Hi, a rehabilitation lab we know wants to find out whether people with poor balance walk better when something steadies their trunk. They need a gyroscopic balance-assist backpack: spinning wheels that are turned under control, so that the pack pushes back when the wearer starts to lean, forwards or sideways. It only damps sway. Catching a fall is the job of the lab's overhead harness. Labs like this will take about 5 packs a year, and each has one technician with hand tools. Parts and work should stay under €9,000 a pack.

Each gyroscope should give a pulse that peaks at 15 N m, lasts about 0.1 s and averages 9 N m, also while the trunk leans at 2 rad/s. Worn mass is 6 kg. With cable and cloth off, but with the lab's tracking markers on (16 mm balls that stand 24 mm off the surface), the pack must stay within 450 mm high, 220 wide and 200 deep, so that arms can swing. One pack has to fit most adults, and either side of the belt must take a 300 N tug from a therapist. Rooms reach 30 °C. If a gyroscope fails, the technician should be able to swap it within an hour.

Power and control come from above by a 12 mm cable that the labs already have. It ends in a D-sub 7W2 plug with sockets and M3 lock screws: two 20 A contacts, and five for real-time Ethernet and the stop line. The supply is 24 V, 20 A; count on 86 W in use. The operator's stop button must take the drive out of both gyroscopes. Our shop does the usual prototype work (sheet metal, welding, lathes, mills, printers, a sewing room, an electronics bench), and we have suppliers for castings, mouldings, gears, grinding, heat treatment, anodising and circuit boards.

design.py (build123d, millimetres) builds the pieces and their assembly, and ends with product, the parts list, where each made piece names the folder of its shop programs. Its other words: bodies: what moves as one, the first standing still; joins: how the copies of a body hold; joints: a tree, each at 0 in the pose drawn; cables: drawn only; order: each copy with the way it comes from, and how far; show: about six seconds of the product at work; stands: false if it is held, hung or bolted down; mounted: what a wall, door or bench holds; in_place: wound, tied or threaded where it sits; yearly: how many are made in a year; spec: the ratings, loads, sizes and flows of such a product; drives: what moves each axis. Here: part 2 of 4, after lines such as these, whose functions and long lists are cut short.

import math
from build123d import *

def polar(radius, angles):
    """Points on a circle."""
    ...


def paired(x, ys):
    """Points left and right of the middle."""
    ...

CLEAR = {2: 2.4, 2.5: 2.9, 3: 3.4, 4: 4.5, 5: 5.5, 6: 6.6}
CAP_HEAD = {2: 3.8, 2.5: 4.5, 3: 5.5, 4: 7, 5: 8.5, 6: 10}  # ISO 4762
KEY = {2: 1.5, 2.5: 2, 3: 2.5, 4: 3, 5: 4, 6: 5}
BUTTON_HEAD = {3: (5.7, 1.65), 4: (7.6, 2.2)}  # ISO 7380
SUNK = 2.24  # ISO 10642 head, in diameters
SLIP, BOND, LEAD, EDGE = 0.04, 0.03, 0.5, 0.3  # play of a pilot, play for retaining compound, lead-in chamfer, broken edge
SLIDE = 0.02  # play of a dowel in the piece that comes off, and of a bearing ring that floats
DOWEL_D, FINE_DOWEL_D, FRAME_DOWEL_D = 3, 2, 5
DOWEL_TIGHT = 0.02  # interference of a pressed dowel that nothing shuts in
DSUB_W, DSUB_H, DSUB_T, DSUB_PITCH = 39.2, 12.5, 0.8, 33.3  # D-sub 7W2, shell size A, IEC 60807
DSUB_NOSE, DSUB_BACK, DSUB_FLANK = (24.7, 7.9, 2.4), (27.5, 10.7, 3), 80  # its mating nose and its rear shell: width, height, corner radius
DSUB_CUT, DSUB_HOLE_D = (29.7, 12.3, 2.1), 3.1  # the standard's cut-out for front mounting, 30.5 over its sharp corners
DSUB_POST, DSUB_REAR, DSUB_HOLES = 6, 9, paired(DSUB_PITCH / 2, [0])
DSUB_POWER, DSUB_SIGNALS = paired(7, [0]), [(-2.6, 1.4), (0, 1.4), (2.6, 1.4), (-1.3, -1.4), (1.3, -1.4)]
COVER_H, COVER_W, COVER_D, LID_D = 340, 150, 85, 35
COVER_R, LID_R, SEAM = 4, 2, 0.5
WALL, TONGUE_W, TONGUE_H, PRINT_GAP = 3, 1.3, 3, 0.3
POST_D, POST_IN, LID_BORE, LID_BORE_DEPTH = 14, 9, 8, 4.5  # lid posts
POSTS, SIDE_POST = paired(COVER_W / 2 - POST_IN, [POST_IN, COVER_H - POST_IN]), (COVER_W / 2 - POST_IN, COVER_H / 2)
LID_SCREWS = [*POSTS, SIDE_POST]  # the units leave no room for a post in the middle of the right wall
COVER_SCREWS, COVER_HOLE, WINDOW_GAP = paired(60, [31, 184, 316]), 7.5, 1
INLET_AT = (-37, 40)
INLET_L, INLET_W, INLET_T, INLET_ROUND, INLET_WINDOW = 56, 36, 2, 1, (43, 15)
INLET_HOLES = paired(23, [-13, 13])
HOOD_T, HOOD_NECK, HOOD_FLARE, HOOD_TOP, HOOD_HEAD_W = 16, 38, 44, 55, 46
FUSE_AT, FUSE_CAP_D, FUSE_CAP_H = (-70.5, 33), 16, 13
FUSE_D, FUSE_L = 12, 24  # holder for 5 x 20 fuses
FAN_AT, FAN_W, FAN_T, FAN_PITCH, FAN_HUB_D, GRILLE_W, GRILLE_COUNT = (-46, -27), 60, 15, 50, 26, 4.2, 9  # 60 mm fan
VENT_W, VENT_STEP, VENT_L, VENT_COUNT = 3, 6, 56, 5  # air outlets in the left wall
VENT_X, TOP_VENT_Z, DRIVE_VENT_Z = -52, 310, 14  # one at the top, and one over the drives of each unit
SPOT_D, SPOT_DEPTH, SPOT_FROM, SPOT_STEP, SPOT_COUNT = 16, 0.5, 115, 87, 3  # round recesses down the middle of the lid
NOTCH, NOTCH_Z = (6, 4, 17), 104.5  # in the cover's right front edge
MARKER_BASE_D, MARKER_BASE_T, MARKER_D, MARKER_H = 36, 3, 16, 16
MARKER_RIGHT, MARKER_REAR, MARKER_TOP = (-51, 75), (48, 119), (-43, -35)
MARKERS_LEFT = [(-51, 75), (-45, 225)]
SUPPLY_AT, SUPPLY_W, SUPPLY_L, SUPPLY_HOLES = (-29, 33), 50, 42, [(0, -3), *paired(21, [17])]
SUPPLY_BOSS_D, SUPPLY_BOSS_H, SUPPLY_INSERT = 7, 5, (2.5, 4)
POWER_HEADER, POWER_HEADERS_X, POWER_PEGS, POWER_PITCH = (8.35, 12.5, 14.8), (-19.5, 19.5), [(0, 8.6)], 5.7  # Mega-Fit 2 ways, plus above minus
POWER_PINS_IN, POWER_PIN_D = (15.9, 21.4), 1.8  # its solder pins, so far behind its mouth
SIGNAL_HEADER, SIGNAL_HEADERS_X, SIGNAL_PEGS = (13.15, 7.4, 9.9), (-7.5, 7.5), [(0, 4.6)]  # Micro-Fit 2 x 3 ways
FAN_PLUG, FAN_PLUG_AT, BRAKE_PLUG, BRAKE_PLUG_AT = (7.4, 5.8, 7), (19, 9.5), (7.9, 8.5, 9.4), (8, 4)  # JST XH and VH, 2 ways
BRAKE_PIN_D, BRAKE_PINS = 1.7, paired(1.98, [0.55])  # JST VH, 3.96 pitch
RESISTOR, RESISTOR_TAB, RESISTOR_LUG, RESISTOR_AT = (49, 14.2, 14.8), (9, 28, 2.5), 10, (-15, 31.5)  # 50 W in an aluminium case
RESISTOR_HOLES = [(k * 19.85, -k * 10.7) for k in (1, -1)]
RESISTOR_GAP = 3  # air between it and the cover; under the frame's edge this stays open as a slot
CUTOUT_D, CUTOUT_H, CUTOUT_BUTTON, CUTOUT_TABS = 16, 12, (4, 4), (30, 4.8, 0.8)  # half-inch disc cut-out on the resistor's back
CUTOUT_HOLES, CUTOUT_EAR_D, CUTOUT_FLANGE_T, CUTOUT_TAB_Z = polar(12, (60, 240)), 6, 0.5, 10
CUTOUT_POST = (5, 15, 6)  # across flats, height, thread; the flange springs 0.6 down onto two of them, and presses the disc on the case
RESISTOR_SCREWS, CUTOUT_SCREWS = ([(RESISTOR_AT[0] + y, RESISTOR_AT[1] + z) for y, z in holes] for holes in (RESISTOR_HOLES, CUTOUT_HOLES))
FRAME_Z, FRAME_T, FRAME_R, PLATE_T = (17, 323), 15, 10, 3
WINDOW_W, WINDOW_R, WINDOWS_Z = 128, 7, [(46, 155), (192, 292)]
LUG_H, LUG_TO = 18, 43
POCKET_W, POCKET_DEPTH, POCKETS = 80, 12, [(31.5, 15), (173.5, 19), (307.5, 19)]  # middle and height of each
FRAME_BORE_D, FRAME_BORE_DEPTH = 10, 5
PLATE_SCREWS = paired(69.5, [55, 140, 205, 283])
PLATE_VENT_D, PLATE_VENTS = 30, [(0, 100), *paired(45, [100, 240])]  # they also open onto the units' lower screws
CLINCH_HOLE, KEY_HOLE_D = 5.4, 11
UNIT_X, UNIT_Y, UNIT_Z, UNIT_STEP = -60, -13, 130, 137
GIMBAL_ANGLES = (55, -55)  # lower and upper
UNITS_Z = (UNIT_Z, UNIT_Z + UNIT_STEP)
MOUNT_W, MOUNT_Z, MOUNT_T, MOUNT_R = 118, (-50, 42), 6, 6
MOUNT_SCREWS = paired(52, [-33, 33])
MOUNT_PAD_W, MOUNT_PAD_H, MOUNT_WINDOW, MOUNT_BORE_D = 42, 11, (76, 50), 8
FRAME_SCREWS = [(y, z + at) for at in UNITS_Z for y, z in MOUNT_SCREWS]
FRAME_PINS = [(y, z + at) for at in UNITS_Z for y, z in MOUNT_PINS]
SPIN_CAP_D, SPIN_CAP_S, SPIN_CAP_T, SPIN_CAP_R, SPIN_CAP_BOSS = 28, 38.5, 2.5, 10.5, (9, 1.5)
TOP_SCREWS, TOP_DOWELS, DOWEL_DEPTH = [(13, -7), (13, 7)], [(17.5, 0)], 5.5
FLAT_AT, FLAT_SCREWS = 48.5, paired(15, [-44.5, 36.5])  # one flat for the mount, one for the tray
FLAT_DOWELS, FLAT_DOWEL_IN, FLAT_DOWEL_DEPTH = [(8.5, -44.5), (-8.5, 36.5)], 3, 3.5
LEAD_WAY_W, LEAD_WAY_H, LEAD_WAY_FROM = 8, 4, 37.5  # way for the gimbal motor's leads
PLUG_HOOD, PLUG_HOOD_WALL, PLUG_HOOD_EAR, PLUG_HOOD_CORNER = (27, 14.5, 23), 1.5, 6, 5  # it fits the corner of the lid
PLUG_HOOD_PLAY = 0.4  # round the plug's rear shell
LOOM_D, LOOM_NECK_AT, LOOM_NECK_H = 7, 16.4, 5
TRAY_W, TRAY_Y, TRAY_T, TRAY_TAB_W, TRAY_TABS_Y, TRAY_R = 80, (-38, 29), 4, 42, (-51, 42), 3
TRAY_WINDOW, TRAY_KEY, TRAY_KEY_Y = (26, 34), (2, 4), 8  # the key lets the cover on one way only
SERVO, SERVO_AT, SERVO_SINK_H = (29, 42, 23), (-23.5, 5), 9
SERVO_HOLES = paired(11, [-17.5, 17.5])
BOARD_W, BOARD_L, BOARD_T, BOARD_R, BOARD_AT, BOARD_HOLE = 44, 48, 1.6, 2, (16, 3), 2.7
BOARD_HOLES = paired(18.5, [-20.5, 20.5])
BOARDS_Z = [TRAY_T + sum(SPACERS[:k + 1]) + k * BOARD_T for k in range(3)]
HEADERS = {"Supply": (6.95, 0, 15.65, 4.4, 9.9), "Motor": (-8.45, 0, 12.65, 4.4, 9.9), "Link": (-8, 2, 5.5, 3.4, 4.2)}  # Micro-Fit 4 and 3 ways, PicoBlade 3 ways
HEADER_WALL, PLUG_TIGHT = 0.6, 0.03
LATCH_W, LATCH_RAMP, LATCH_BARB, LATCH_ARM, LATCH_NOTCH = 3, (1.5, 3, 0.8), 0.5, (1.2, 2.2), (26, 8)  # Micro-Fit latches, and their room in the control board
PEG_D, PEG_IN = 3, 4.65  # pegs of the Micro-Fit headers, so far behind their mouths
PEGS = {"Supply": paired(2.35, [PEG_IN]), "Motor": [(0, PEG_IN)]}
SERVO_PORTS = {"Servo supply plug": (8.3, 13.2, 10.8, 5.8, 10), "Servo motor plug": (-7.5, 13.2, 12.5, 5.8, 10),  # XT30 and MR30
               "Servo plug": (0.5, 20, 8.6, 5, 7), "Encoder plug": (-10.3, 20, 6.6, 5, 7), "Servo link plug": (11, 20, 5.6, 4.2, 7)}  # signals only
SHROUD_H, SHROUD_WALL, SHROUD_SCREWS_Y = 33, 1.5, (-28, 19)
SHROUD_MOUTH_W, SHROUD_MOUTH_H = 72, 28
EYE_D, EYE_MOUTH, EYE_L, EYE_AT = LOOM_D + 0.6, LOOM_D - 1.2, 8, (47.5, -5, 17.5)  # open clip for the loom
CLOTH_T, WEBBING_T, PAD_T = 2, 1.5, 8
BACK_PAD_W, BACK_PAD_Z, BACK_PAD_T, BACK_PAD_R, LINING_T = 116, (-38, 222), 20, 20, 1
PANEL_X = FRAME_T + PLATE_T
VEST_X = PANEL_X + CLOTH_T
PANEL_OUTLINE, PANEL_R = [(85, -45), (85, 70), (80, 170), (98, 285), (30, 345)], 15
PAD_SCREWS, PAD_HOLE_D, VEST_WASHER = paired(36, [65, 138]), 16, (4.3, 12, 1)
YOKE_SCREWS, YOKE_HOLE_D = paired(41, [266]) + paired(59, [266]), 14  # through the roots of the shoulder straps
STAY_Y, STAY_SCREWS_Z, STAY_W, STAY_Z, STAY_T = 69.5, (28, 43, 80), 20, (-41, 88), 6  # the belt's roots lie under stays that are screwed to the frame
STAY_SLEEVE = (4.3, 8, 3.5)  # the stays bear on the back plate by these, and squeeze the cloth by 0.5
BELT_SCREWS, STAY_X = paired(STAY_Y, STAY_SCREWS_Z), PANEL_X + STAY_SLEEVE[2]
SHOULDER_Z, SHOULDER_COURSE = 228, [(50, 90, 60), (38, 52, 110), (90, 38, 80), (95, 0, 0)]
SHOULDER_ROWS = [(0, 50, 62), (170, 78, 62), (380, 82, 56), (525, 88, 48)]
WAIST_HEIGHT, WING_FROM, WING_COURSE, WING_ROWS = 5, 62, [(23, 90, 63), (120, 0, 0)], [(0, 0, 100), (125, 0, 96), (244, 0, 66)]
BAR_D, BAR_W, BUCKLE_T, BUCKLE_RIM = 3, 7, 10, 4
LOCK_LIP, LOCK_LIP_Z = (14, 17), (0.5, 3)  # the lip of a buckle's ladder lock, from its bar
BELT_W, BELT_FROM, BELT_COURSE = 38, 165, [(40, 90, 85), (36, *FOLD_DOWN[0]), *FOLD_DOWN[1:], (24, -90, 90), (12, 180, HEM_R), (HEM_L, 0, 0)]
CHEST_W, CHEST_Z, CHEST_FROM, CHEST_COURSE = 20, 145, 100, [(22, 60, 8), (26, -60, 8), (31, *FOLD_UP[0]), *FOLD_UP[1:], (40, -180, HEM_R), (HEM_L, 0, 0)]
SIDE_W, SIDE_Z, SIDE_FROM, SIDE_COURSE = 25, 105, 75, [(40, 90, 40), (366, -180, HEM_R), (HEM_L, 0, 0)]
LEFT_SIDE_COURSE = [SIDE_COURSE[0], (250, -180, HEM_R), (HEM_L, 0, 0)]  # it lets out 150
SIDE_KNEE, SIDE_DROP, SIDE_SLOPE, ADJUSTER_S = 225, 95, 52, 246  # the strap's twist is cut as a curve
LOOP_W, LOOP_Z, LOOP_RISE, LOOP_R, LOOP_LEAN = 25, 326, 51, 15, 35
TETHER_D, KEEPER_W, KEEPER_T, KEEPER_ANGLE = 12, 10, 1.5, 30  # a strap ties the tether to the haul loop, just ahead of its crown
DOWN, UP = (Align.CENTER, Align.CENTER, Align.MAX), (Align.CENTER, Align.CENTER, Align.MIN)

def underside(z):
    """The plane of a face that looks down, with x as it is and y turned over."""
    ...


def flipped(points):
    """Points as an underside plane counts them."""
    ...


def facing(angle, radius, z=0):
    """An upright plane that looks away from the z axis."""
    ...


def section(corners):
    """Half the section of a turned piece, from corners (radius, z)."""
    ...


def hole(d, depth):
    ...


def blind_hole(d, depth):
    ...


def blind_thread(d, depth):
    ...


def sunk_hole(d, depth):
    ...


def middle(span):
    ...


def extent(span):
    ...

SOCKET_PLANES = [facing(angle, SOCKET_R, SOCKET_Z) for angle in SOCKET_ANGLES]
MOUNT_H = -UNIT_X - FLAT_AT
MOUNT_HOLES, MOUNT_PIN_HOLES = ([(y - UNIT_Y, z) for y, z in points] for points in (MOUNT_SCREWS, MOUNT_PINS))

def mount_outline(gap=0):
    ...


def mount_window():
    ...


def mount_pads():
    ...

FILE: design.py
def make_unit_mount():
    """Two pads on the housing's flat at z = 0; the plate lies on the carrier frame."""
    with BuildPart() as part:
        extrude(Plane.XY.offset(MOUNT_H - MOUNT_T) * mount_outline(), MOUNT_T)
        extrude(mount_pads(), MOUNT_H - MOUNT_T)
        extrude(mount_window(), MOUNT_H, mode=Mode.SUBTRACT)
        with Locations((0, 0, MOUNT_H)):
            with Locations(*FLAT_SCREWS):
                hole(CLEAR[4], MOUNT_H)
                hole(MOUNT_BORE_D, MOUNT_H - MOUNT_T)
            with Locations(*MOUNT_HOLES):
                hole(5, MOUNT_T)
            with Locations(*MOUNT_PIN_HOLES):
                hole(FRAME_DOWEL_D, MOUNT_T)
        with Locations(underside(0)), Locations(*flipped(FLAT_DOWELS)):
            blind_hole(DOWEL_D, DOWEL_DEPTH)
    return part.part


# ================================================================ electronics of a unit
SERVO_SCREWS, STACK_SCREWS = ([(at[0] + x, at[1] + y) for x, y in holes] for at, holes in ((SERVO_AT, SERVO_HOLES), (BOARD_AT, BOARD_HOLES)))
SHROUD_PLANES = [Plane((side * TRAY_W / 2, y, TRAY_T / 2), x_dir=(0, side, 0), z_dir=(side, 0, 0)) for side in (-1, 1) for y in SHROUD_SCREWS_Y]
SHROUD_THREAD = 4.5


def tray_outline():
    with BuildSketch() as sketch:
        with Locations((0, middle(TRAY_Y))):
            Rectangle(TRAY_W, extent(TRAY_Y))
        with Locations((0, middle(TRAY_TABS_Y))):
            Rectangle(TRAY_TAB_W, extent(TRAY_TABS_Y))
        fillet(sketch.vertices(), TRAY_R)
        with Locations((0, TRAY_TABS_Y[0])):
            RectangleRounded(LEAD_WAY_W + 2, 16, TRAY_R, mode=Mode.SUBTRACT)
        with Locations(BOARD_AT):
            RectangleRounded(*TRAY_WINDOW, TRAY_R, mode=Mode.SUBTRACT)
        with Locations((TRAY_W / 2, TRAY_KEY_Y)):
            RectangleRounded(2 * TRAY_KEY[0] + 2 * PRINT_GAP, TRAY_KEY[1] + 4 * PRINT_GAP, 1, mode=Mode.SUBTRACT)
    return sketch.sketch


def make_electronics_tray():
    with BuildPart() as part:
        extrude(tray_outline(), TRAY_T)
        with Locations((0, 0, TRAY_T)):
            with Locations(*FLAT_SCREWS):
                sunk_hole(4, TRAY_T)
            with Locations(*STACK_SCREWS):
                hole(2.5, TRAY_T)
            with Locations(*FLAT_DOWELS):
                hole(DOWEL_D - DOWEL_TIGHT, TRAY_T)
        with Locations(underside(0)):
            with Locations(*flipped(SERVO_SCREWS)):
                sunk_hole(2.5, TRAY_T)
            with Locations(*flipped(STACK_SCREWS)):  # these screws stand as studs, and guide the spacers and boards
                Cone(0, SUNK * 2.5 / 2, SUNK * 2.5 / 2, align=DOWN, mode=Mode.SUBTRACT)
        with Locations(*SHROUD_PLANES):
            blind_thread(2, SHROUD_THREAD)
    return part.part


def vents():
    with BuildSketch() as sketch:
        with GridLocations(0, VENT_STEP, 1, VENT_COUNT):
            SlotOverall(VENT_L, VENT_W)
    return sketch.sketch


def make_electronics_cover():
    """The fan's air comes in at its mouth, passes the servo drive and the boards, and leaves by the slots."""
    wide, long = TRAY_W + 2 * PRINT_GAP, extent(TRAY_Y) + 2 * PRINT_GAP
    with BuildPart() as part:
        with BuildSketch(), Locations((0, middle(TRAY_Y))):
            RectangleRounded(wide + 2 * SHROUD_WALL, long + 2 * SHROUD_WALL, TRAY_R + SHROUD_WALL)
        extrude(amount=SHROUD_H + SHROUD_WALL)
        fillet(part.edges().group_by(Axis.Z)[-1], SHROUD_WALL)
        eye = Plane(EYE_AT, x_dir=(1, 0, 0), z_dir=(0, 1, 0))
        with BuildSketch(eye):
            Circle(EYE_D / 2 + SHROUD_WALL)
            Rectangle(EYE_AT[0] - wide / 2, EYE_D + 2 * SHROUD_WALL, align=(Align.MAX, Align.CENTER))
            Circle(EYE_D / 2, mode=Mode.SUBTRACT)
            Rectangle(EYE_D, EYE_MOUTH, align=(Align.MIN, Align.CENTER), mode=Mode.SUBTRACT)
        extrude(amount=EYE_L / 2, both=True)
        with BuildSketch(), Locations((0, middle(TRAY_Y))):
            RectangleRounded(wide, long, TRAY_R)
        extrude(amount=SHROUD_H, mode=Mode.SUBTRACT)
        with Locations((0, TRAY_Y[1])):
            Box(TRAY_TAB_W + 2 * TRAY_R + 1, 10, TRAY_T + PRINT_GAP, align=UP, mode=Mode.SUBTRACT)
        with Locations((0, TRAY_Y[0])):
            Box(SHROUD_MOUTH_W, 10, SHROUD_MOUTH_H, align=UP, mode=Mode.SUBTRACT)
        with Locations((wide / 2, TRAY_KEY_Y)):
            Box(*TRAY_KEY, TRAY_T, align=(Align.MAX, Align.CENTER, Align.MIN))
        extrude(Plane((UNIT_X - VENT_X, DRIVE_VENT_Z, SHROUD_H)) * vents(), SHROUD_WALL, mode=Mode.SUBTRACT)  # in line with those in the pack's wall
        with Locations(*SHROUD_PLANES):
            Cylinder(CLEAR[2] / 2, 6, mode=Mode.SUBTRACT)
    return part.part


def board_outline(wide=BOARD_W, long=BOARD_L, notch=None):
    with BuildSketch() as sketch:
        RectangleRounded(wide, long, BOARD_R)
        if notch:
            with Locations((0, -long / 2)):
                RectangleRounded(notch[0], 2 * notch[1], BOARD_R, mode=Mode.SUBTRACT)
    return sketch.sketch


def make_board(outline, holes=BOARD_HOLES, pegs=()):
    with BuildPart() as part:
        extrude(outline, BOARD_T)
        with Locations((0, 0, BOARD_T)):
            with Locations(*holes):
                hole(BOARD_HOLE, BOARD_T)
            for peg in pegs:
                with Locations(peg):
                    hole(PEG_D, BOARD_T)
    return part.part


def make_power_board():
    return make_board(board_outline(), pegs=[(HEADERS[name][0] + x, y - BOARD_L / 2) for name, pegs in PEGS.items() for x, y in pegs])


def make_control_board():
    return make_board(board_outline(notch=LATCH_NOTCH))


def make_sensor_board():
    return make_board(board_outline())


def make_supply_board():
    pegs = [(at + x, y - SUPPLY_L / 2) for places, own in ((POWER_HEADERS_X, POWER_PEGS), (SIGNAL_HEADERS_X, SIGNAL_PEGS)) for at in places for x, y in own]
    with BuildPart() as part:
        add(make_board(board_outline(SUPPLY_W, SUPPLY_L), SUPPLY_HOLES, pegs))
        with Locations((*BRAKE_PLUG_AT, BOARD_T)), Locations(*BRAKE_PINS):
            hole(BRAKE_PIN_D, BOARD_T)
        with Locations(*[(x, y - SUPPLY_L / 2, BOARD_T) for x in POWER_HEADERS_X for y in POWER_PINS_IN]):
            hole(POWER_PIN_D, BOARD_T)
    return part.part


def keyed(wide, high):
    """The mouth of a header: two cut corners let the plug in one way only."""
    with BuildSketch() as sketch:
        Rectangle(wide - 2 * HEADER_WALL, high - 2 * HEADER_WALL)
        chamfer(sketch.vertices().group_by(Axis.Y)[0], high / 6)
    return sketch.sketch


def latch_feature(corners):
    """A ramp or latch on top of a header or plug, from corners (height, z)."""
    with BuildSketch(Plane.YZ) as sketch:
        with BuildLine():
            Polyline(corners, close=True)
        make_face()
    extrude(sketch.sketch, LATCH_W / 2, both=True)


def make_header(wide, high, deep, pegs=()):
    """Its mouth lies at z = 0. A Micro-Fit or Mega-Fit header has pegs below, and a ramp for the plug's latch on top."""
    toe, heel, rise = LATCH_RAMP
    with BuildPart() as part:
        Box(wide, high, deep, align=DOWN)
        extrude(keyed(wide, high), -0.7 * deep, mode=Mode.SUBTRACT)
        for x, y in pegs:
            with Locations((x, -high / 2, -y)):
                Cylinder(PEG_D / 2 - 0.1, BOARD_T, rotation=(90, 0, 0), align=UP)
        if pegs:
            latch_feature([(high / 2, -toe), (high / 2 + rise, -heel), (high / 2, -heel)])
    return part.part


def make_plug(wide, high, deep, latch=False):
    back, body, catch, hook = 0.7 * deep, (high - HEADER_WALL) / 2, -LATCH_RAMP[1] - 0.1, high / 2 + LATCH_RAMP[2] - LATCH_BARB
    under, over = (high / 2 + rise for rise in LATCH_ARM)
    with BuildPart() as part:
        extrude(keyed(wide + PLUG_TIGHT, high + PLUG_TIGHT), -back)
        chamfer(part.edges().group_by(Axis.Z)[0], 0.2)
        Box(wide - HEADER_WALL, 2 * body, back, align=UP)
        if latch:  # it rocks on its post when the thumb presses its tail
            latch_feature([(body, 2), (body, 3), (under, 3), (under, back), (over, back), (over, catch - 2), (under, catch - 2), (hook, catch), (under, catch), (under, 2)])
    return part.part


def lower_edge(x, y, z):
    """A mouth that looks down the tray."""
    return Location(Plane((x, y, z), x_dir=(1, 0, 0), z_dir=(0, -1, 0)))


def make_servo_drive():
    wide, long, high = SERVO
    with BuildPart() as part:
        Box(wide, long, SERVO_SINK_H, align=UP)
        Box(wide - 3, long - 3, SERVO_SINK_H + 5, align=UP)
        with Locations((0, 0, SERVO_SINK_H + 5)):
            Box(wide, long, BOARD_T, align=UP)
            with Locations((0, 8)):
                Box(14, 14, 4, align=UP)
        with Locations((0, 5 - long / 2, SERVO_SINK_H)):
            Box(wide, 10, high - SERVO_SINK_H, align=UP)  # sockets
        for x, z, *mouth, deep in SERVO_PORTS.values():
            extrude(lower_edge(x, -long / 2, z) * keyed(*mouth), -0.7 * deep, mode=Mode.SUBTRACT)
        with Locations(underside(0)), Locations(*SERVO_HOLES):
            hole(2.5, 6)
    return part.part


# ================================================================ cover and frame
FORWARD = Plane.YZ  # x to the wearer's left, y up, z forward
SUPPLY_PLACE = Pos(*SUPPLY_AT, WALL + SUPPLY_BOSS_H) * Rot(0, 0, -90)


def box_outline(inset=0):
    with BuildSketch() as sketch:
        with Locations((0, COVER_H / 2)):
            RectangleRounded(COVER_W - 2 * inset, COVER_H - 2 * inset, max(COVER_R - inset, 1))
    return sketch.sketch


def box_room():
    """The inside of cover and lid, with the posts in the corners and on the left wall."""
    with BuildSketch() as sketch:
        add(box_outline(WALL))
        with Locations(*POSTS, (SIDE_POST[0] + WINDOW_GAP, SIDE_POST[1])):
            RectangleRounded(POST_D, POST_D, POST_D / 2 - 2, mode=Mode.SUBTRACT)
        with Locations(*[(math.copysign(COVER_W / 2, y), 0 if z < COVER_H / 2 else COVER_H) for y, z in POSTS]):
            Rectangle(2 * POST_IN, 2 * POST_IN, mode=Mode.SUBTRACT)
        with Locations((COVER_W / 2, SIDE_POST[1])):
            Rectangle(2 * POST_IN, POST_D, mode=Mode.SUBTRACT)
    return sketch.sketch

def make_cover():
    floor, top = Plane.XY, Plane.XY.offset(COVER_H)
    with BuildPart() as part:
        extrude(FORWARD * box_outline(), -COVER_D)
        chamfer(part.faces().sort_by(Axis.X)[0].edges(), SEAM)
        fillet(part.faces().sort_by(Axis.X)[-1].edges(), 1)
        extrude(FORWARD.offset(-COVER_D) * box_outline(WALL - TONGUE_W), -TONGUE_H)
        extrude(FORWARD.offset(-COVER_D) * box_outline(WALL), -TONGUE_H, mode=Mode.SUBTRACT)
        extrude(FORWARD.offset(-WALL) * box_room(), WALL - COVER_D, mode=Mode.SUBTRACT)
        with Locations(Plane((-COVER_D, 0, 0), x_dir=(0, -1, 0), z_dir=(-1, 0, 0))), Locations(*[(-y, z) for y, z in LID_SCREWS]):
            hole(5, 8)  # M4 insert
            hole(CLEAR[4], 12)
        for z in UNITS_Z:  # the mounts reach the frame through these windows
            extrude(FORWARD * Pos(UNIT_Y, z) * mount_outline(WINDOW_GAP), -WALL, mode=Mode.SUBTRACT)
        with Locations(FORWARD), Locations(*COVER_SCREWS):
            hole(COVER_HOLE, WALL)
        with BuildSketch(FORWARD), Locations(RESISTOR_AT):
            RectangleRounded(RESISTOR[0] + 2 * RESISTOR_GAP, RESISTOR_TAB[1] + 2 * RESISTOR_GAP, RESISTOR_GAP)
        extrude(amount=-WALL, mode=Mode.SUBTRACT)
        with Locations((0, -COVER_W / 2, NOTCH_Z)):
            Box(*NOTCH, align=(Align.MAX, Align.MIN, Align.CENTER), mode=Mode.SUBTRACT)
        with Locations(SUPPLY_PLACE), Locations(*SUPPLY_HOLES):
            Cylinder(SUPPLY_BOSS_D / 2, SUPPLY_BOSS_H, align=DOWN)
            hole(SUPPLY_INSERT[0] + 1, SUPPLY_INSERT[1])
            hole(CLEAR[2.5], SUPPLY_BOSS_H + 0.5)
        with BuildSketch(top), Locations(INLET_AT):
            RectangleRounded(*INLET_WINDOW, 3)
            with Locations(*INLET_HOLES):
                Circle(CLEAR[3] / 2)
        extrude(amount=-WALL, mode=Mode.SUBTRACT)
        with BuildSketch(floor):
            with Locations(FAN_AT):
                with GridLocations(VENT_STEP, 0, GRILLE_COUNT, 1):
                    Rectangle(GRILLE_W, FAN_W)
                Circle(FAN_W / 2 - 1.5, mode=Mode.INTERSECT)
            with Locations(FUSE_AT):
                Circle(FUSE_D / 2 + PRINT_GAP)
        extrude(amount=WALL, mode=Mode.SUBTRACT)
        with Locations(underside(0)), Locations(*flipped([FAN_AT])), GridLocations(FAN_PITCH, FAN_PITCH, 2, 2):
            sunk_hole(3, WALL)
        for z in (TOP_VENT_Z, *(unit + DRIVE_VENT_Z for unit in UNITS_Z)):
            extrude(Plane.XZ.offset(-COVER_W / 2) * Pos(VENT_X, z) * vents(), WALL, mode=Mode.SUBTRACT)
    return part.part


def make_lid():
    """Its rim lies at x = 0."""
    with BuildPart() as part:
        extrude(FORWARD * box_outline(), -LID_D)
        fillet(part.faces().sort_by(Axis.X)[0].edges(), LID_R)
        chamfer(part.faces().sort_by(Axis.X)[-1].edges(), SEAM)
        extrude(FORWARD * box_room(), WALL - LID_D, mode=Mode.SUBTRACT)
        with BuildSketch(FORWARD):
            add(box_outline(WALL - TONGUE_W - PRINT_GAP))
            add(box_outline(WALL + PRINT_GAP), mode=Mode.SUBTRACT)
        extrude(amount=-TONGUE_H - PRINT_GAP, mode=Mode.SUBTRACT)
        with Locations(Plane((-LID_D, 0, 0), x_dir=(0, -1, 0), z_dir=(-1, 0, 0))):
            with Locations(*[(-y, z) for y, z in LID_SCREWS]):
                hole(CLEAR[4], LID_D)
                hole(LID_BORE, LID_BORE_DEPTH)
            with Locations(*[(0, SPOT_FROM + k * SPOT_STEP) for k in range(SPOT_COUNT)]):
                hole(SPOT_D, SPOT_DEPTH)
    return part.part


def dsub_cutout():
    with BuildSketch() as sketch:
        add(d_shell(DSUB_CUT))
        with Locations(*DSUB_HOLES):
            Circle(DSUB_HOLE_D / 2)
    return sketch.sketch


def make_inlet_plate():
    with BuildPart() as part:
        with BuildSketch():
            RectangleRounded(INLET_L, INLET_W, 3)
        extrude(amount=INLET_T)
        fillet(part.edges().group_by(Axis.Z)[-1], INLET_ROUND)  # hands reach past it to the plug
        with BuildSketch():
            add(dsub_cutout())
            with Locations(*INLET_HOLES):
                Circle(CLEAR[3] / 2)
        extrude(amount=INLET_T, mode=Mode.SUBTRACT)
    return part.part


def frame_outline():
    with BuildSketch() as sketch:
        with Locations((0, middle(FRAME_Z))):
            RectangleRounded(COVER_W, extent(FRAME_Z), FRAME_R)
    return sketch.sketch


def frame_windows():
    with BuildSketch() as sketch:
        for span, unit in zip(WINDOWS_Z, UNITS_Z):
            with Locations((0, middle(span))):
                Rectangle(WINDOW_W, extent(span))
            with Locations(*paired(LUG_TO + 15, [unit + MOUNT_SCREWS[0][1]])):
                Rectangle(30, LUG_H, mode=Mode.SUBTRACT)
        fillet(sketch.vertices(), WINDOW_R)
    return sketch.sketch


def frame_pockets():
    with BuildSketch() as sketch:
        for z, high in POCKETS:
            with Locations((0, z)):
                RectangleRounded(POCKET_W, high, WINDOW_R)
    return sketch.sketch


def make_carrier_frame():
    with BuildPart() as part:
        extrude(frame_outline(), FRAME_T)
        extrude(frame_windows(), FRAME_T, mode=Mode.SUBTRACT)
        extrude(Plane.XY.offset(FRAME_T) * frame_pockets(), -POCKET_DEPTH, mode=Mode.SUBTRACT)
        with Locations((0, 0, FRAME_T)):
            with Locations(*FRAME_SCREWS):
                hole(CLEAR[5], FRAME_T)
                hole(FRAME_BORE_D, FRAME_BORE_DEPTH)
            with Locations(*COVER_SCREWS):
                hole(6, FRAME_T)
            with Locations(*PLATE_SCREWS, *BELT_SCREWS):
                hole(4, FRAME_T)
            with Locations(*RESISTOR_SCREWS, *CUTOUT_SCREWS):
                hole(3, FRAME_T)
        with Locations(underside(0)), Locations(*flipped(FRAME_PINS)):
            hole(FRAME_DOWEL_D + SLIDE, FRAME_T)
            Cone(0, FRAME_DOWEL_D / 2 + LEAD, FRAME_DOWEL_D / 2 + LEAD, align=DOWN, mode=Mode.SUBTRACT)
    return part.part


def plate_outline():
    with BuildSketch() as sketch:
        add(frame_outline())
        with Locations(*PLATE_VENTS):
            Circle(PLATE_VENT_D / 2, mode=Mode.SUBTRACT)
        with Locations(*[(y, z + unit) for unit in UNITS_Z for y, z in MOUNT_SCREWS if z > 0]):
            Circle(KEY_HOLE_D / 2, mode=Mode.SUBTRACT)  # a unit comes out with the plate in place
    return sketch.sketch


def make_back_plate():
    with BuildPart() as part:
        extrude(plate_outline(), PLATE_T)
        with Locations((0, 0, PLATE_T)):
            with Locations(*PLATE_SCREWS):
                sunk_hole(4, PLATE_T)
            with Locations(*PAD_SCREWS, *YOKE_SCREWS):
                hole(CLINCH_HOLE, PLATE_T)
            with Locations(*BELT_SCREWS):
                hole(CLEAR[4], PLATE_T)
    return part.part


# ================================================================ vest
def neutral(radius, thickness):
    """Where the neutral line lies in a bend, as a share of the thickness."""
    return 0.38 if radius <= thickness else 0.43 if radius <= 3 * thickness else 0.5


def stretches(course, thickness):
    """Each straight and bend of a strap: (distance along the flat, flat length, angle, radius, place of its start). A strap starts along x and is thick toward z."""
    found, distance, place = [], 0, Location()
    for length, angle, radius in course:
        for stretch in ((length, 0, 0), (math.radians(abs(angle)) * (radius + neutral(radius, thickness) * thickness), angle, radius)):
            if stretch[0]:
                found.append((distance, *stretch, place))
                distance, place = distance + stretch[0], place * advanced(*stretch, thickness, 1)
    return found


def advanced(length, angle, radius, thickness, share):
    """From the start of a stretch to that share of it."""
    if not angle:
        return Pos(length * share)
    centre = radius + thickness if angle > 0 else -radius
    return Pos(0, 0, centre) * Rot(0, -angle * share, 0) * Pos(0, 0, -centre)


def flat_length(course, thickness):
    return sum(stretches(course, thickness)[-1][:2])


def make_strap(course, thickness, edges, holes=()):
    """Cloth along a course; edges gives its two edges across y at each distance. Holes (distance, y, diameter) lie in the first straight."""
    with BuildPart() as part:
        for distance, length, angle, radius, place in stretches(course, thickness):
            count = max(math.ceil(length / 12), math.ceil(abs(angle) / 15)) + 1
            spans = [edges(distance + length * k / count) for k in range(count + 1)]
            faces = [place * advanced(length, angle, radius, thickness, k / count) * Face(Wire.make_polygon([(0, a, 0), (0, b, 0), (0, b, thickness), (0, a, thickness)]))
                     for k, (a, b) in enumerate(spans)]
            if spans[0] != spans[-1]:
                loft(faces)
            elif angle:
                centre = radius + thickness if angle > 0 else -radius
                revolve(faces[0], Axis((0, 0, centre), (0, -angle, 0)).located(place), abs(angle))
            else:
                extrude(faces[0], length, dir=Plane(place).x_dir)
        for distance, y, d in holes:
            with Locations((distance, y, thickness)):
                hole(d, thickness)
    return part.part


def through(rows, side=1, stretch=1):
    """Edges that run smoothly through rows (distance, middle, width)."""
    def edges(distance):
        distance = min(distance * stretch, rows[-1][0])
        a, b = next((a, b) for a, b in zip(rows, rows[1:]) if distance <= b[0])
        share = (1 - math.cos(math.pi * (distance - a[0]) / (b[0] - a[0]))) / 2
        centre, width = (a[k] + (b[k] - a[k]) * share for k in (1, 2))
        return side * centre - width / 2, side * centre + width / 2
    return edges


def even(width):
    return lambda distance: (-width / 2, width / 2)


def padding(course, rows, side=1, bare=0):
    """Course, thickness and edges of the foam inside a strap, which leaves so much of the strap's root bare."""
    inner = [(length - bare * (not k), angle, radius and radius - PAD_T) for k, (length, angle, radius) in enumerate(course)]
    marks = [[start, *(s[0] + s[1] for s in stretches(*strap))] for start, strap in ((0, (inner, PAD_T)), (bare, (course, CLOTH_T)))]
    outer = through(rows, side)

    def edges(distance):
        k = max(i for i, mark in enumerate(marks[0][:-1]) if mark <= distance + 1e-6)
        a, b = outer(marks[1][k] + (distance - marks[0][k]) * extent(marks[1][k:]) / extent(marks[0][k:]))
        return a + 1, b - 1
    return inner, PAD_T, edges


def side_strap_edges(distance):
    slope = math.tan(math.radians(SIDE_SLOPE))
    if distance < SIDE_KNEE:
        power = slope * SIDE_KNEE / SIDE_DROP
        centre, slope = -SIDE_DROP * (distance / SIDE_KNEE) ** power, slope * (distance / SIDE_KNEE) ** (power - 1)
    else:
        centre = -SIDE_DROP - slope * (distance - SIDE_KNEE)
    half = SIDE_W / 2 * math.hypot(1, slope)
    return centre - half, centre + half


def hemmed(course, side=1):
    """Course, thickness and edges of a side strap; its hem runs back along it."""
    fold, bend = stretches(course, WEBBING_T)[-2][:2]
    return course, WEBBING_T, lambda distance: sorted(side * y for y in side_strap_edges(min(distance, fold, 2 * fold + bend - distance)))


def yoke_holes(d, side=1):
    return [(z - SHOULDER_Z, side * y, d) for y, z in YOKE_SCREWS if y > 0]


WING_BARE = STAY_Y + STAY_W / 2 + 1 - WING_FROM
WING_HOLES = [(STAY_Y - WING_FROM, side * (z - WAIST_HEIGHT), STAY_SLEEVE[1]) for z in STAY_SCREWS_Z[:2] for side in (-1, 1)]  # a wing fits either side
LOOP_SPAN = (LOOP_R + WEBBING_T) * (1 + math.cos(math.radians(LOOP_LEAN))) - CLOTH_T - 2 * WEBBING_T - 10 * (1 - math.cos(math.radians(LOOP_LEAN)))
STRAPS = {
    "right_shoulder_strap": (SHOULDER_COURSE, CLOTH_T, through(SHOULDER_ROWS), yoke_holes(CLEAR[4])),
    "left_shoulder_strap": (SHOULDER_COURSE, CLOTH_T, through(SHOULDER_ROWS, -1), yoke_holes(CLEAR[4], -1)),
    "right_shoulder_pad": (*padding(SHOULDER_COURSE, SHOULDER_ROWS), yoke_holes(YOKE_HOLE_D)),
    "left_shoulder_pad": (*padding(SHOULDER_COURSE, SHOULDER_ROWS, -1), yoke_holes(YOKE_HOLE_D, -1)),
    "belt_wing": (WING_COURSE, CLOTH_T, through(WING_ROWS), WING_HOLES),
    "wing_pad": padding(WING_COURSE, WING_ROWS, bare=WING_BARE),
    "belt_webbing": (BELT_COURSE, WEBBING_T, even(BELT_W)),
    "chest_webbing": (CHEST_COURSE, WEBBING_T, even(CHEST_W)),
    "right_side_strap": hemmed(SIDE_COURSE),
    "left_side_strap": hemmed(LEFT_SIDE_COURSE, -1),
    "haul_loop": ([(LOOP_RISE, 180 + LOOP_LEAN, LOOP_R), (LOOP_SPAN / math.sin(math.radians(LOOP_LEAN)), -LOOP_LEAN, 10), (20, 0, 0)], WEBBING_T, even(LOOP_W)),
}


def make_right_shoulder_strap():
    return make_strap(*STRAPS["right_shoulder_strap"])


def make_left_shoulder_strap():
    return mirror(make_right_shoulder_strap(), Plane.XZ)


def make_right_shoulder_pad():
    return make_strap(*STRAPS["right_shoulder_pad"])


def make_left_shoulder_pad():
    return mirror(make_right_shoulder_pad(), Plane.XZ)


def make_belt_wing():
    return make_strap(*STRAPS["belt_wing"])


def make_wing_pad():
    return make_strap(*STRAPS["wing_pad"])


def make_belt_webbing():
    return make_strap(*STRAPS["belt_webbing"])


def make_chest_webbing():
    return make_strap(*STRAPS["chest_webbing"])


def make_right_side_strap():
    return make_strap(*STRAPS["right_side_strap"])


def make_left_side_strap():
    return make_strap(*STRAPS["left_side_strap"])


def make_haul_loop():
    return make_strap(*STRAPS["haul_loop"])


def make_back_panel():
    with BuildPart() as part:
        with BuildSketch() as sketch:
            Polygon(*PANEL_OUTLINE, *[(-y, z) for y, z in PANEL_OUTLINE[::-1]], align=None)
            fillet(sketch.vertices(), PANEL_R)
            with Locations(*PAD_SCREWS, *YOKE_SCREWS):
                Circle(CLEAR[4] / 2, mode=Mode.SUBTRACT)
            with Locations(*BELT_SCREWS):
                Circle(STAY_SLEEVE[1] / 2, mode=Mode.SUBTRACT)
        extrude(amount=CLOTH_T)
    return part.part


def make_belt_stay():
    """Clamps the root of a belt wing to the frame, and carries its pull over the belt's whole height."""
    # At the lowest hole W is 93 mm3: 130 N in use gives 37 MPa, and a tug of 300 N gives 86, against a yield strength of 240
    with BuildPart() as part:
        with BuildSketch():
            with Locations((0, middle(STAY_Z))):
                RectangleRounded(STAY_W, extent(STAY_Z), STAY_W / 4)
            with Locations(*[(0, z) for z in STAY_SCREWS_Z]):
                Circle(CLEAR[4] / 2, mode=Mode.SUBTRACT)
        extrude(amount=STAY_T)
    return part.part


def make_tether_keeper():
    """A hook-and-loop strap round the tether, which runs along z, and the haul loop's webbing under it."""
    under = math.sqrt(LOOP_R ** 2 - (KEEPER_W / 2) ** 2) - LOOP_R - WEBBING_T - TETHER_D / 2
    with BuildPart() as part:
        with BuildSketch():
            for grow, mode in ((KEEPER_T, Mode.ADD), (0, Mode.SUBTRACT)):
                with BuildSketch(mode=mode):
                    Circle(TETHER_D / 2 + grow)
                    half = [(LOOP_W / 2 + grow, under - grow), (LOOP_W / 2 + grow, grow / 2 - TETHER_D / 2), ((TETHER_D / 2 + grow) * math.sqrt(0.5),) * 2]
                    Polygon(*half, *[(-x, y) for x, y in half[::-1]], align=None)
        extrude(amount=KEEPER_W / 2, both=True)
    return part.part


def back_pad_outline():
    with BuildSketch() as sketch:
        with Locations((0, middle(BACK_PAD_Z))):
            RectangleRounded(BACK_PAD_W, extent(BACK_PAD_Z), BACK_PAD_R)
        with Locations(*PAD_SCREWS):
            Circle(PAD_HOLE_D / 2, mode=Mode.SUBTRACT)
    return sketch.sketch


def make_back_pad():
    with BuildPart() as part:
        extrude(back_pad_outline(), BACK_PAD_T)
    return part.part


def make_pad_lining():
    with BuildPart() as part:
        extrude(back_pad_outline(), LINING_T)
    return part.part


def buckle_end(webbing, bar, side, start):
    """The body of half a side-release buckle from x = start outward, and the ladder lock for its webbing, whose bar is so far from the buckle's middle."""
    wide, end = webbing + 2 * BUCKLE_RIM + 1, bar - 5
    with BuildPart() as part:
        with Locations((side * (start + end) / 2, 0)):
            Box(end - start, wide, BUCKLE_T)
        fillet(part.edges().filter_by(Axis.X), 2)
        with Locations(*[(side * (end + bar + LOCK_LIP[1] - 1) / 2, y * (wide - BUCKLE_RIM) / 2) for y in (-1, 1)]):
            Box(bar + LOCK_LIP[1] - end + 1, BUCKLE_RIM, BUCKLE_T - 4)
        with Locations((side * (bar + middle(LOCK_LIP)), 0, middle(LOCK_LIP_Z))):
            Box(extent(LOCK_LIP), wide - 2, extent(LOCK_LIP_Z))
        with BuildSketch(Plane.XZ), Locations((side * (bar + (BAR_W - BAR_D) / 2), 0)):
            SlotOverall(BAR_W, BAR_D)
        extrude(amount=wide / 2 - 1, both=True)
    return part.part


def make_buckle_socket(webbing, bar):
    mouth, window = bar - 9, bar / 2
    with BuildPart() as part:
        add(buckle_end(webbing, bar, -1, -mouth))
        Box(2 * mouth, webbing + BUCKLE_RIM, BUCKLE_T - 4, mode=Mode.SUBTRACT)
        with Locations(*[(0, y * (webbing / 2 + BUCKLE_RIM + 1)) for y in (-1, 1)]):
            Box(window, 2 * BUCKLE_RIM + 2, BUCKLE_T, mode=Mode.SUBTRACT)  # finger notches over the prongs
    return part.part


def make_buckle_prongs(webbing, bar):
    mouth, window, back = bar - 9, bar / 2, (webbing + BUCKLE_RIM) / 2 - 0.2
    with BuildPart() as part:
        add(buckle_end(webbing, bar, 1, mouth))
        with BuildSketch():
            Polygon((mouth, back), (window / 2, back), (window / 2, back + 2), (0, back + 2), (1 - window / 2, back - 1), (1 - window / 2, back - 2), (mouth, back - 2), align=None)
            mirror(about=Plane.XZ)
            Rectangle(2 * mouth, 4)  # guide
        extrude(amount=BUCKLE_T / 2 - 2.2, both=True)
    return part.part


def make_strap_adjuster(gap):
    """A cam buckle, shut; its base lies at z = 0 and the strap runs through it along x, so far above."""
    with BuildPart() as part:
        Box(26, SIDE_W + 2 * BUCKLE_RIM, BUCKLE_T, align=UP)
        fillet(part.edges().filter_by(Axis.Z), 3)
        chamfer(part.edges().group_by(Axis.Z)[-1], 1)
        with Locations((0, 0, gap)):
            Box(26, SIDE_W + 1, WEBBING_T, align=UP, mode=Mode.SUBTRACT)
    return part.part


# ================================================================ other bought parts
def hex_socket(key, depth, z):
    with BuildSketch(Plane.XY.offset(z)) as sketch:
        RegularPolygon(key / 2, 6, major_radius=False)
    extrude(sketch.sketch, -depth, mode=Mode.SUBTRACT)


def make_cap_screw(d, length):
    with BuildPart() as part:
        revolve(section([(0, -length), (d / 2, -length, 0.12 * d), (d / 2, 0), (CAP_HEAD[d] / 2, 0), (CAP_HEAD[d] / 2, d, 0.08 * d), (0, d)]), Axis.Z)
        hex_socket(KEY[d], 0.55 * d, d)
    return part.part


def make_sunk_screw(d, length):
    with BuildPart() as part:
        revolve(section([(0, -length), (d / 2, -length, 0.1 * d), (d / 2, (1 - SUNK) * d / 2), (SUNK * d / 2, 0), (0, 0)]), Axis.Z)
        hex_socket(0.65 * d, 0.44 * d, 0)
    return part.part


def make_button_screw(d, length):
    across, high = BUTTON_HEAD[d]
    with BuildPart() as part:
        with BuildSketch(Plane.XZ):
            with BuildLine():
                Polyline((0.22 * across, high), (0, high), (0, -length), (0.38 * d, -length), (d / 2, 0.12 * d - length), (d / 2, 0), (across / 2, 0), (across / 2, 0.15 * high))
                RadiusArc((across / 2, 0.15 * high), (0.22 * across, high), -0.6 * across)
            make_face()
        revolve(axis=Axis.Z)
        hex_socket(0.63 * d, 0.6 * high, high)
    return part.part


def make_nut(d, flats, high):
    with BuildPart() as part:
        with BuildSketch():
            RegularPolygon(flats / 2, 6, major_radius=False)
        extrude(amount=high)
        revolve(section([(d / 2, 0), (flats / 2, 0), (0.6 * flats, high / 5), (0.6 * flats, 0.8 * high), (flats / 2, high), (d / 2, high)]), Axis.Z, mode=Mode.INTERSECT)
    return part.part


def make_ring(bore, outside, high):
    """A washer, shim, spacer or insert."""
    with BuildPart() as part:
        with BuildSketch():
            Circle(outside / 2)
            Circle(bore / 2, mode=Mode.SUBTRACT)
        extrude(amount=high)
    return part.part


def make_lock_nut():
    with BuildPart() as part:
        add(make_nut(3, 5.5, 2.4))
        revolve(section([(1.5, 2.4), (2.6, 2.4), (2.6, 4, 0.4), (1.5, 4)]), Axis.Z)
    return part.part


def make_clinch_nut():
    with BuildPart() as part:
        revolve(section([(2, -0.9), (CLINCH_HOLE / 2, -0.9), (CLINCH_HOLE / 2, 0), (3.95, 0), (3.95, 2), (2, 2)]), Axis.Z)
    return part.part


def make_insert(d, length):
    with BuildPart() as part:
        Cylinder((d + 1) / 2, length, align=DOWN)
        hole(d, length)
    return part.part


def make_dowel(length, d=DOWEL_D):
    with BuildPart() as part:
        revolve(section([(0, 0), (d / 2, 0, d / 10), (d / 2, length, d / 10), (0, length)]), Axis.Z)
    return part.part


def make_inner_ring(bore, outside, wide):
    land = bore / 2 + 0.15 * (outside - bore)
    with BuildPart() as part:
        revolve(section([(bore / 2, 0, 0.2), (land, 0), (land, wide), (bore / 2, wide, 0.2)]), Axis.Z)
        with Locations((0, 0, wide / 2)):
            Torus((bore + outside) / 4, 0.15 * (outside - bore) + 0.02, mode=Mode.SUBTRACT)  # raceway
    return part.part


def make_outer_ring(bore, outside, wide):
    """With the balls and shields, which stand back from the faces."""
    land, shield = outside / 2 - 0.15 * (outside - bore), bore / 2 + 0.15 * (outside - bore) + 0.05
    with BuildPart() as part:
        revolve(section([(shield, EDGE), (land, EDGE), (land, 0), (outside / 2, 0, 0.2), (outside / 2, wide, 0.2), (land, wide), (land, wide - EDGE), (shield, wide - EDGE)]), Axis.Z)
        with Locations((0, 0, wide / 2)):
            Torus((bore + outside) / 4, 0.15 * (outside - bore))
    return part.part


def make_wave_spring(bore, outside, fitted, strip, waves):
    """Drawn 0.1 into each of the faces that it presses on."""
    rise = (fitted + 0.2 - strip) / 2
    angles = [k * 30 / waves for k in range(12 * waves)]
    with BuildPart() as part:
        rims = [Edge.make_spline([(x, y, rise * (1 + math.cos(math.radians(waves * a))) - 0.1) for a, (x, y) in zip(angles, polar(d / 2, angles))], periodic=True) for d in (bore, outside)]
        extrude(Face.make_surface_from_curves(*rims), strip, dir=(0, 0, 1))
    return part.part


def d_shell(size, grow=0):
    """The outline of a D-sub shell with its long side up; its width counts over the rounded corners."""
    wide, high, radius = size[0] + 2 * grow, size[1] + 2 * grow, size[2] + grow
    with BuildSketch() as sketch:
        Trapezoid(wide + 2 * radius * (1 / math.tan(math.radians(DSUB_FLANK / 2)) - 1), high, DSUB_FLANK, rotation=180)
        fillet(sketch.vertices(), radius)
    return sketch.sketch


def dsub_flange():
    with BuildSketch() as sketch:
        RectangleRounded(DSUB_W, DSUB_H, 1)
        with Locations(*DSUB_HOLES):
            Circle(DSUB_HOLE_D / 2, mode=Mode.SUBTRACT)
    return sketch.sketch


def make_dsub(pins, back=Plane.XY):
    """Half a D-sub pair, with pins or with sockets, built on the plane of its flange's back."""
    with BuildPart() as part:
        extrude(back * dsub_flange(), DSUB_T)
        extrude(back * d_shell(DSUB_BACK), -DSUB_REAR / 2)
        with Locations(back):
            Box(7, 4.5, DSUB_REAR, align=DOWN)
            with Locations(*DSUB_POWER):
                Cylinder(2.2, DSUB_REAR, align=DOWN)
        extrude(back * d_shell(DSUB_NOSE, 0.6 * pins), DSUB_POST + (0.3 if pins else 0.5))
        if pins:
            extrude(back.offset(DSUB_T) * d_shell(DSUB_NOSE, 0.1), DSUB_POST, mode=Mode.SUBTRACT)
        for points, d in ((DSUB_POWER, 3.5), (DSUB_SIGNALS, 1)):
            with Locations(back.offset(5 if pins else DSUB_POST + 0.5)), Locations(*points):
                if pins:
                    Cylinder(d / 2, 5, align=DOWN)
                else:
                    hole(d + 0.1, 4)
    return part.part


def make_post(flats, high, thread, turn=0):
    """A hexagon post M3, with its stud below z = 0."""
    with BuildPart() as part:
        with BuildSketch():
            RegularPolygon(flats / 2, 6, major_radius=False, rotation=turn)
        extrude(amount=high)
        Cylinder(1.5, thread, align=DOWN)
        with Locations((0, 0, high)):
            hole(3, min(high - 1, 7))
    return part.part


HOOD_Z = DSUB_POST + 2 * DSUB_T
HOOD_SEAT_Z = HOOD_Z + 40
PLUG_BACK = Plane((0, 0, HOOD_Z), x_dir=(-1, 0, 0), z_dir=(0, 0, -1))  # a plug is built as it sits on its mate


def make_plug_hood():
    """Holds a loom's plug by its lock screws. The cores turn inside it, and the cable is bonded into its neck."""
    wide, high, deep = PLUG_HOOD
    wall, neck = PLUG_HOOD_WALL, Plane((0, 0, LOOM_NECK_AT), x_dir=(1, 0, 0), z_dir=(0, 1, 0))
    with BuildPart() as room:
        Box(wide - 2 * wall, high - 2 * wall, deep - wall, align=UP)
        chamfer(room.edges().group_by(Axis.Z)[-1].filter_by(Axis.Y), PLUG_HOOD_CORNER - wall / 2)
        for turn in (0, 180):  # the plug goes in either way up
            extrude(Rot(0, 0, turn) * d_shell(DSUB_BACK, PLUG_HOOD_PLAY), DSUB_REAR / 2 + PLUG_HOOD_PLAY)
    with BuildPart() as part:
        Box(wide, high, deep, align=UP)
        chamfer(part.edges().group_by(Axis.Z)[-1].filter_by(Axis.Y), PLUG_HOOD_CORNER)
        Box(DSUB_W, high, PLUG_HOOD_EAR, align=UP)
        with Locations(neck):
            Cylinder(LOOM_D / 2 + 0.1 + wall, high / 2 + LOOM_NECK_H, align=UP)
            Cylinder(LOOM_D / 2 + 0.1, high / 2 + LOOM_NECK_H, align=UP, mode=Mode.SUBTRACT)
        add(room.part, mode=Mode.SUBTRACT)
        with Locations((0, 0, PLUG_HOOD_EAR)), Locations(*DSUB_HOLES):
            hole(CLEAR[3], PLUG_HOOD_EAR)
    return part.part


def make_tether_plug():
    half = [(DSUB_W / 2, HOOD_Z), (DSUB_W / 2, HOOD_NECK), (HOOD_HEAD_W / 2, HOOD_FLARE), (HOOD_HEAD_W / 2, HOOD_TOP)]
    with BuildPart() as part:
        with BuildSketch(Plane.XZ) as sketch:
            Polygon(*half, *[(-x, z) for x, z in half[::-1]], align=None)
            fillet(sketch.vertices().group_by(Axis.Y)[-1], 3)
        extrude(amount=HOOD_T / 2, both=True)
        chamfer(part.edges().filter_by(Axis.Y, reverse=True), 1)
        with Locations((0, 0, HOOD_TOP)):
            Cylinder(6.8, 2, align=UP)  # cable clamp
            with Locations(*DSUB_HOLES):
                hole(3.2, HOOD_TOP - HOOD_Z)
                hole(6, HOOD_TOP - HOOD_SEAT_Z)
        with Locations(*[(-3, side * HOOD_T / 2, HOOD_FLARE) for side in (-1, 1)]):
            Box(20, 1.6, 7, mode=Mode.SUBTRACT)  # finger grips
        add(make_dsub(False, PLUG_BACK))
    return part.part


def make_fuse_holder():
    """The panel's outer face lies at z = 0."""
    with BuildPart() as part:
        revolve(section([(0, -FUSE_CAP_H), (FUSE_CAP_D / 2 - 1, -FUSE_CAP_H, 1), (FUSE_CAP_D / 2 - 1, -4), (FUSE_CAP_D / 2, -4, LEAD), (FUSE_CAP_D / 2, 0), (FUSE_D / 2, 0), (FUSE_D / 2, 11),
                         (FUSE_D / 2 - 1, 11), (FUSE_D / 2 - 1, FUSE_L, 1), (0, FUSE_L)]), Axis.Z)
        with Locations((0, 0, -FUSE_CAP_H)):
            Box(9, 1.5, 3, mode=Mode.SUBTRACT)
    return part.part


def make_fan():
    blade = (FAN_W - FAN_HUB_D) / 2
    with BuildPart() as part:
        with BuildSketch():
            RectangleRounded(FAN_W, FAN_W, 4)
            Circle(FAN_W / 2 - 1.2, mode=Mode.SUBTRACT)
            Circle(FAN_HUB_D / 2)
            with GridLocations(FAN_PITCH, FAN_PITCH, 2, 2):
                Circle(CLEAR[3] / 2, mode=Mode.SUBTRACT)
        extrude(amount=FAN_T)
        with PolarLocations((FAN_HUB_D + blade - 1) / 2, 4):
            Box(blade, 2, 1.5, align=UP)  # struts
        with Locations((0, 0, FAN_T / 2 + 1)), PolarLocations((FAN_HUB_D + blade - 4) / 2, 7):
            Box(blade - 1, 12, 0.8, rotation=(35, 0, 0))  # blades
    return part.part


def make_brake_resistor():
    long, wide, high = RESISTOR
    with BuildPart() as part:
        Box(long, wide, high, align=UP)
        chamfer(part.edges().group_by(Axis.Z)[-1].filter_by(Axis.X), 3)
        with Locations((0, 0, high / 2)):
            Cylinder(1.5, long + 2 * RESISTOR_LUG, rotation=(0, 90, 0))  # terminals
        for x, y in flipped(RESISTOR_HOLES):
            with Locations((x, math.copysign(RESISTOR_TAB[1] / 4, y))):
                Box(RESISTOR_TAB[0], RESISTOR_TAB[1] / 2, RESISTOR_TAB[2], align=UP)
            with Locations((x, y, RESISTOR_TAB[2])):
                hole(3.2, RESISTOR_TAB[2])
    return part.part


def make_thermal_cutout():
    """Its disc lies at z = 0, on heat-sink paste. Once open, it stays so until its button is pressed."""
    with BuildPart() as part:
        Cylinder(CUTOUT_D / 2, CUTOUT_H, align=UP)
        chamfer(part.edges().group_by(Axis.Z)[-1], 1)
        Cylinder(CUTOUT_BUTTON[0] / 2, CUTOUT_H + CUTOUT_BUTTON[1], align=UP)
        with Locations((0, 0, CUTOUT_TAB_Z)):
            Box(*CUTOUT_TABS)  # terminals
        with BuildSketch(Plane.XY.offset(CUTOUT_POST[1] - RESISTOR[2])):
            SlotCenterPoint((0, 0), flipped(CUTOUT_HOLES)[0], CUTOUT_EAR_D)
            Circle(CUTOUT_D / 2 + 1)
            with Locations(*flipped(CUTOUT_HOLES)):
                Circle(3.2 / 2, mode=Mode.SUBTRACT)
        extrude(amount=CUTOUT_FLANGE_T)
    return part.part


def make_marker_base():
    ball = MARKER_H - MARKER_D / 2 + 1
    with BuildPart() as part:
        revolve(section([(0, 0), (MARKER_BASE_D / 2, 0), (MARKER_BASE_D / 2, MARKER_BASE_T, 1), (11, MARKER_BASE_T), (4, ball - 2), (4, ball), (2, ball), (2, ball + 6), (0, ball + 6)]), Axis.Z)
    return part.part


def make_marker_ball():
    with BuildPart() as part:
        Sphere(MARKER_D / 2)
        with Locations(underside(1 - MARKER_D / 2)):
            Box(MARKER_D, MARKER_D, 2, align=UP, mode=Mode.SUBTRACT)
            hole(4, 8)
    return part.part


# ================================================================ places
PACK = Pos(0, 0, -SIDE_Z - side_strap_edges(flat_length([SIDE_COURSE[0], (SIDE_COURSE[1][0], 0, 0)], WEBBING_T))[0])
UNITS = [PACK * Pos(UNIT_X, UNIT_Y, z) for z in UNITS_Z]
GIMBALS = [unit * Rot(0, 0, angle) for unit, angle in zip(UNITS, GIMBAL_ANGLES)]
SPINS = [gimbal * Location(Plane.YZ) for gimbal in GIMBALS]  # z along the spin axis
ARMS = [spin * Rot(0, turn, 0) for spin in SPINS for turn in (180, 0)]  # the motor's side first

TRAYS = [unit * Location(facing(90, FLAT_AT)) for unit in UNITS]
MOUTHS = {name: lower_edge(BOARD_AT[0] + x, BOARD_AT[1] - BOARD_L / 2, BOARDS_Z[board] + BOARD_T + high / 2) for name, (x, board, wide, high, deep) in HEADERS.items()}
SERVO_MOUTHS = {name: lower_edge(SERVO_AT[0] + x, SERVO_AT[1] - SERVO[1] / 2, TRAY_T + z) for name, (x, z, *size) in SERVO_PORTS.items()}
MOUNTS = [unit * Location(facing(0, FLAT_AT)) for unit in UNITS]
FRAME = PACK * Location(FORWARD)
INLET = PACK * Pos(*INLET_AT, COVER_H)
SOCKETS = [*(unit * Location(plane) for unit in UNITS for plane in SOCKET_PLANES), INLET * Pos(0, 0, INLET_T)]
INPUTS, OUTPUTS = SOCKETS[0::2], SOCKETS[1::2]  # the lower unit's, the upper unit's, and as the third input the pack's inlet
LOOM_PLUGS = [*INPUTS[:2], OUTPUTS[0]]  # the upper output ends the chain
PLUG_HOODS = [place * Pos(0, 0, HOOD_Z) * Rot(0, 0, turn) for place, turn in zip(LOOM_PLUGS, (180, 180, 0))]  # the neck points down at an input
LOOM_AT = (UNIT_X - EYE_AT[0], UNIT_Y + FLAT_AT + EYE_AT[2])
FAN = PACK * Pos(*FAN_AT, WALL)
SUPPLY = PACK * SUPPLY_PLACE
POWER_MOUTHS, SIGNAL_MOUTHS = ([SUPPLY * lower_edge(x, -SUPPLY_L / 2, BOARD_T + size[1] / 2) for x in places] for size, places in ((POWER_HEADER, POWER_HEADERS_X), (SIGNAL_HEADER, SIGNAL_HEADERS_X)))
CUTOUT = FRAME * Pos(*RESISTOR_AT, -RESISTOR[2]) * Rot(180, 0, 0)
FAN_MOUTH, BRAKE_MOUTH = (SUPPLY * Pos(*at, BOARD_T + size[2]) for at, size in ((FAN_PLUG_AT, FAN_PLUG), (BRAKE_PLUG_AT, BRAKE_PLUG)))
FAN_SCREWS = paired(FAN_PITCH / 2, [-FAN_PITCH / 2, FAN_PITCH / 2])
REARWARD = Location(Plane((0, 0, 0), x_dir=(0, -1, 0), z_dir=(-1, 0, 0)))
MARKERS = [PACK * Pos(MARKER_RIGHT[0], -COVER_W / 2, MARKER_RIGHT[1]) * Rot(90, 0, 0), PACK * Pos(-COVER_D - LID_D, *MARKER_REAR) * REARWARD, PACK * Pos(*MARKER_TOP, COVER_H),
           *(PACK * Pos(x, COVER_W / 2, z) * Rot(-90, 0, 0) for x, z in MARKERS_LEFT)]
OVER = Rot(180, 0, 0)


def both_sides(place, z):
    """A place on the wearer's right, and the same turned over to the left about the height z."""
    return [PACK * Pos(0, 0, z) * Rot(turn, 0, 0) * place for turn in (0, 180)]


def strap_start(origin, along, thick):
    return Location(Plane(origin, x_dir=along, z_dir=thick))


SHOULDER = PACK * strap_start((VEST_X, 0, SHOULDER_Z), (0, 0, 1), (1, 0, 0))
CHEST_X = (SHOULDER * stretches(SHOULDER_COURSE, CLOTH_T)[-1][-1]).position.X
WINGS = both_sides(strap_start((VEST_X, -WING_FROM, 0), (0, -1, 0), (1, 0, 0)), WAIST_HEIGHT)
WAIST_Y = -(WINGS[0] * stretches(WING_COURSE, CLOTH_T)[-1][-1]).position.Y
BELTS = both_sides(strap_start((BELT_FROM, -WAIST_Y - WEBBING_T, 0), (1, 0, 0), (0, 1, 0)), WAIST_HEIGHT)
CHESTS = both_sides(strap_start((CHEST_X, -CHEST_FROM, 0), (0, 1, 0), (1, 0, 0)), CHEST_Z)
SIDES = both_sides(strap_start((CHEST_X + WEBBING_T, -SIDE_FROM, 0), (0, -1, 0), (-1, 0, 0)), SIDE_Z)
BELT_BAR, CHEST_BAR = ((start * next(place for _, _, angle, _, place in stretches(course, WEBBING_T) if abs(angle) == 180) * Pos(0, 0, z)).position
                       for start, course, z in ((BELTS[0], BELT_COURSE, -BAR_D / 2), (CHESTS[0], CHEST_COURSE, WEBBING_T + BAR_D / 2)))
BELT_BUCKLE, CHEST_BUCKLE = (Pos(bar.X, 0, bar.Z) * Location(FORWARD) for bar in (BELT_BAR, CHEST_BAR))
SIDE_RUN = stretches(SIDE_COURSE, WEBBING_T)[2]
ADJUSTER_GAP = SIDE_FROM + SIDE_COURSE[0][0] + SIDE_COURSE[0][2] - WAIST_Y
ADJUSTERS = [strap * SIDE_RUN[-1] * Pos(ADJUSTER_S - SIDE_RUN[0], side * middle(side_strap_edges(ADJUSTER_S)), WEBBING_T + ADJUSTER_GAP) * Rot(0, 0, -side * SIDE_SLOPE) * OVER
             for strap, side in zip(SIDES, (1, -1))]
KEEPER = PACK * Pos(PANEL_X + LOOP_R, 0, LOOP_Z + LOOP_RISE) * Rot(0, KEEPER_ANGLE, 0) * Pos(0, 0, LOOP_R + WEBBING_T + TETHER_D / 2) * Location(FORWARD)


def spots(places, points=((0, 0),), z=0, turn=Location()):
    """Each of the points at the height z, in each of the places."""
    return [place * Pos(x, y, z) * turn for place in places for x, y in points]


def copies(piece, places):
    return [place * piece for place in places]


def servo_plugs(name):
    return copies(make_plug(*SERVO_PORTS[name][2:]), spots(TRAYS, turn=SERVO_MOUTHS[name]))


if __name__ == "__main__":
    cap_holes, spring_holes = polar(SPIN_CAP_R, (90, 270)), polar(SPIN_CAP_R, (0, 180))
    spin_caps = [arm * Rot(0, 0, turn) for arm, turn in zip(ARMS, (0, 90, 0, 90))]
    stack_top = BOARDS_Z[-1] + BOARD_T
    assembly = Compound(children=[
        FRAME * make_carrier_frame(),  # Carrier frame-1
        FRAME * Pos(0, 0, FRAME_T) * make_back_plate(),  # Back plate-1
        *copies(make_clinch_nut(), spots([FRAME], PAD_SCREWS + YOKE_SCREWS, FRAME_T, OVER)),  # Vest nut
        *copies(make_sunk_screw(4, 12), spots([FRAME], PLATE_SCREWS, PANEL_X)),  # Plate screw
        PACK * make_cover(),  # Cover-1
        *copies(make_ring(6.4, 12, 1.6), spots([FRAME], COVER_SCREWS, -WALL, OVER)),  # Cover washer
        *copies(make_cap_screw(6, 16), spots([FRAME], COVER_SCREWS, -WALL - 1.6, OVER)),  # Cover screw
        *copies(make_insert(4, 8), spots([FRAME], LID_SCREWS, -COVER_D, OVER)),  # Insert
        PACK * Pos(-COVER_D) * make_lid(),  # Lid-1
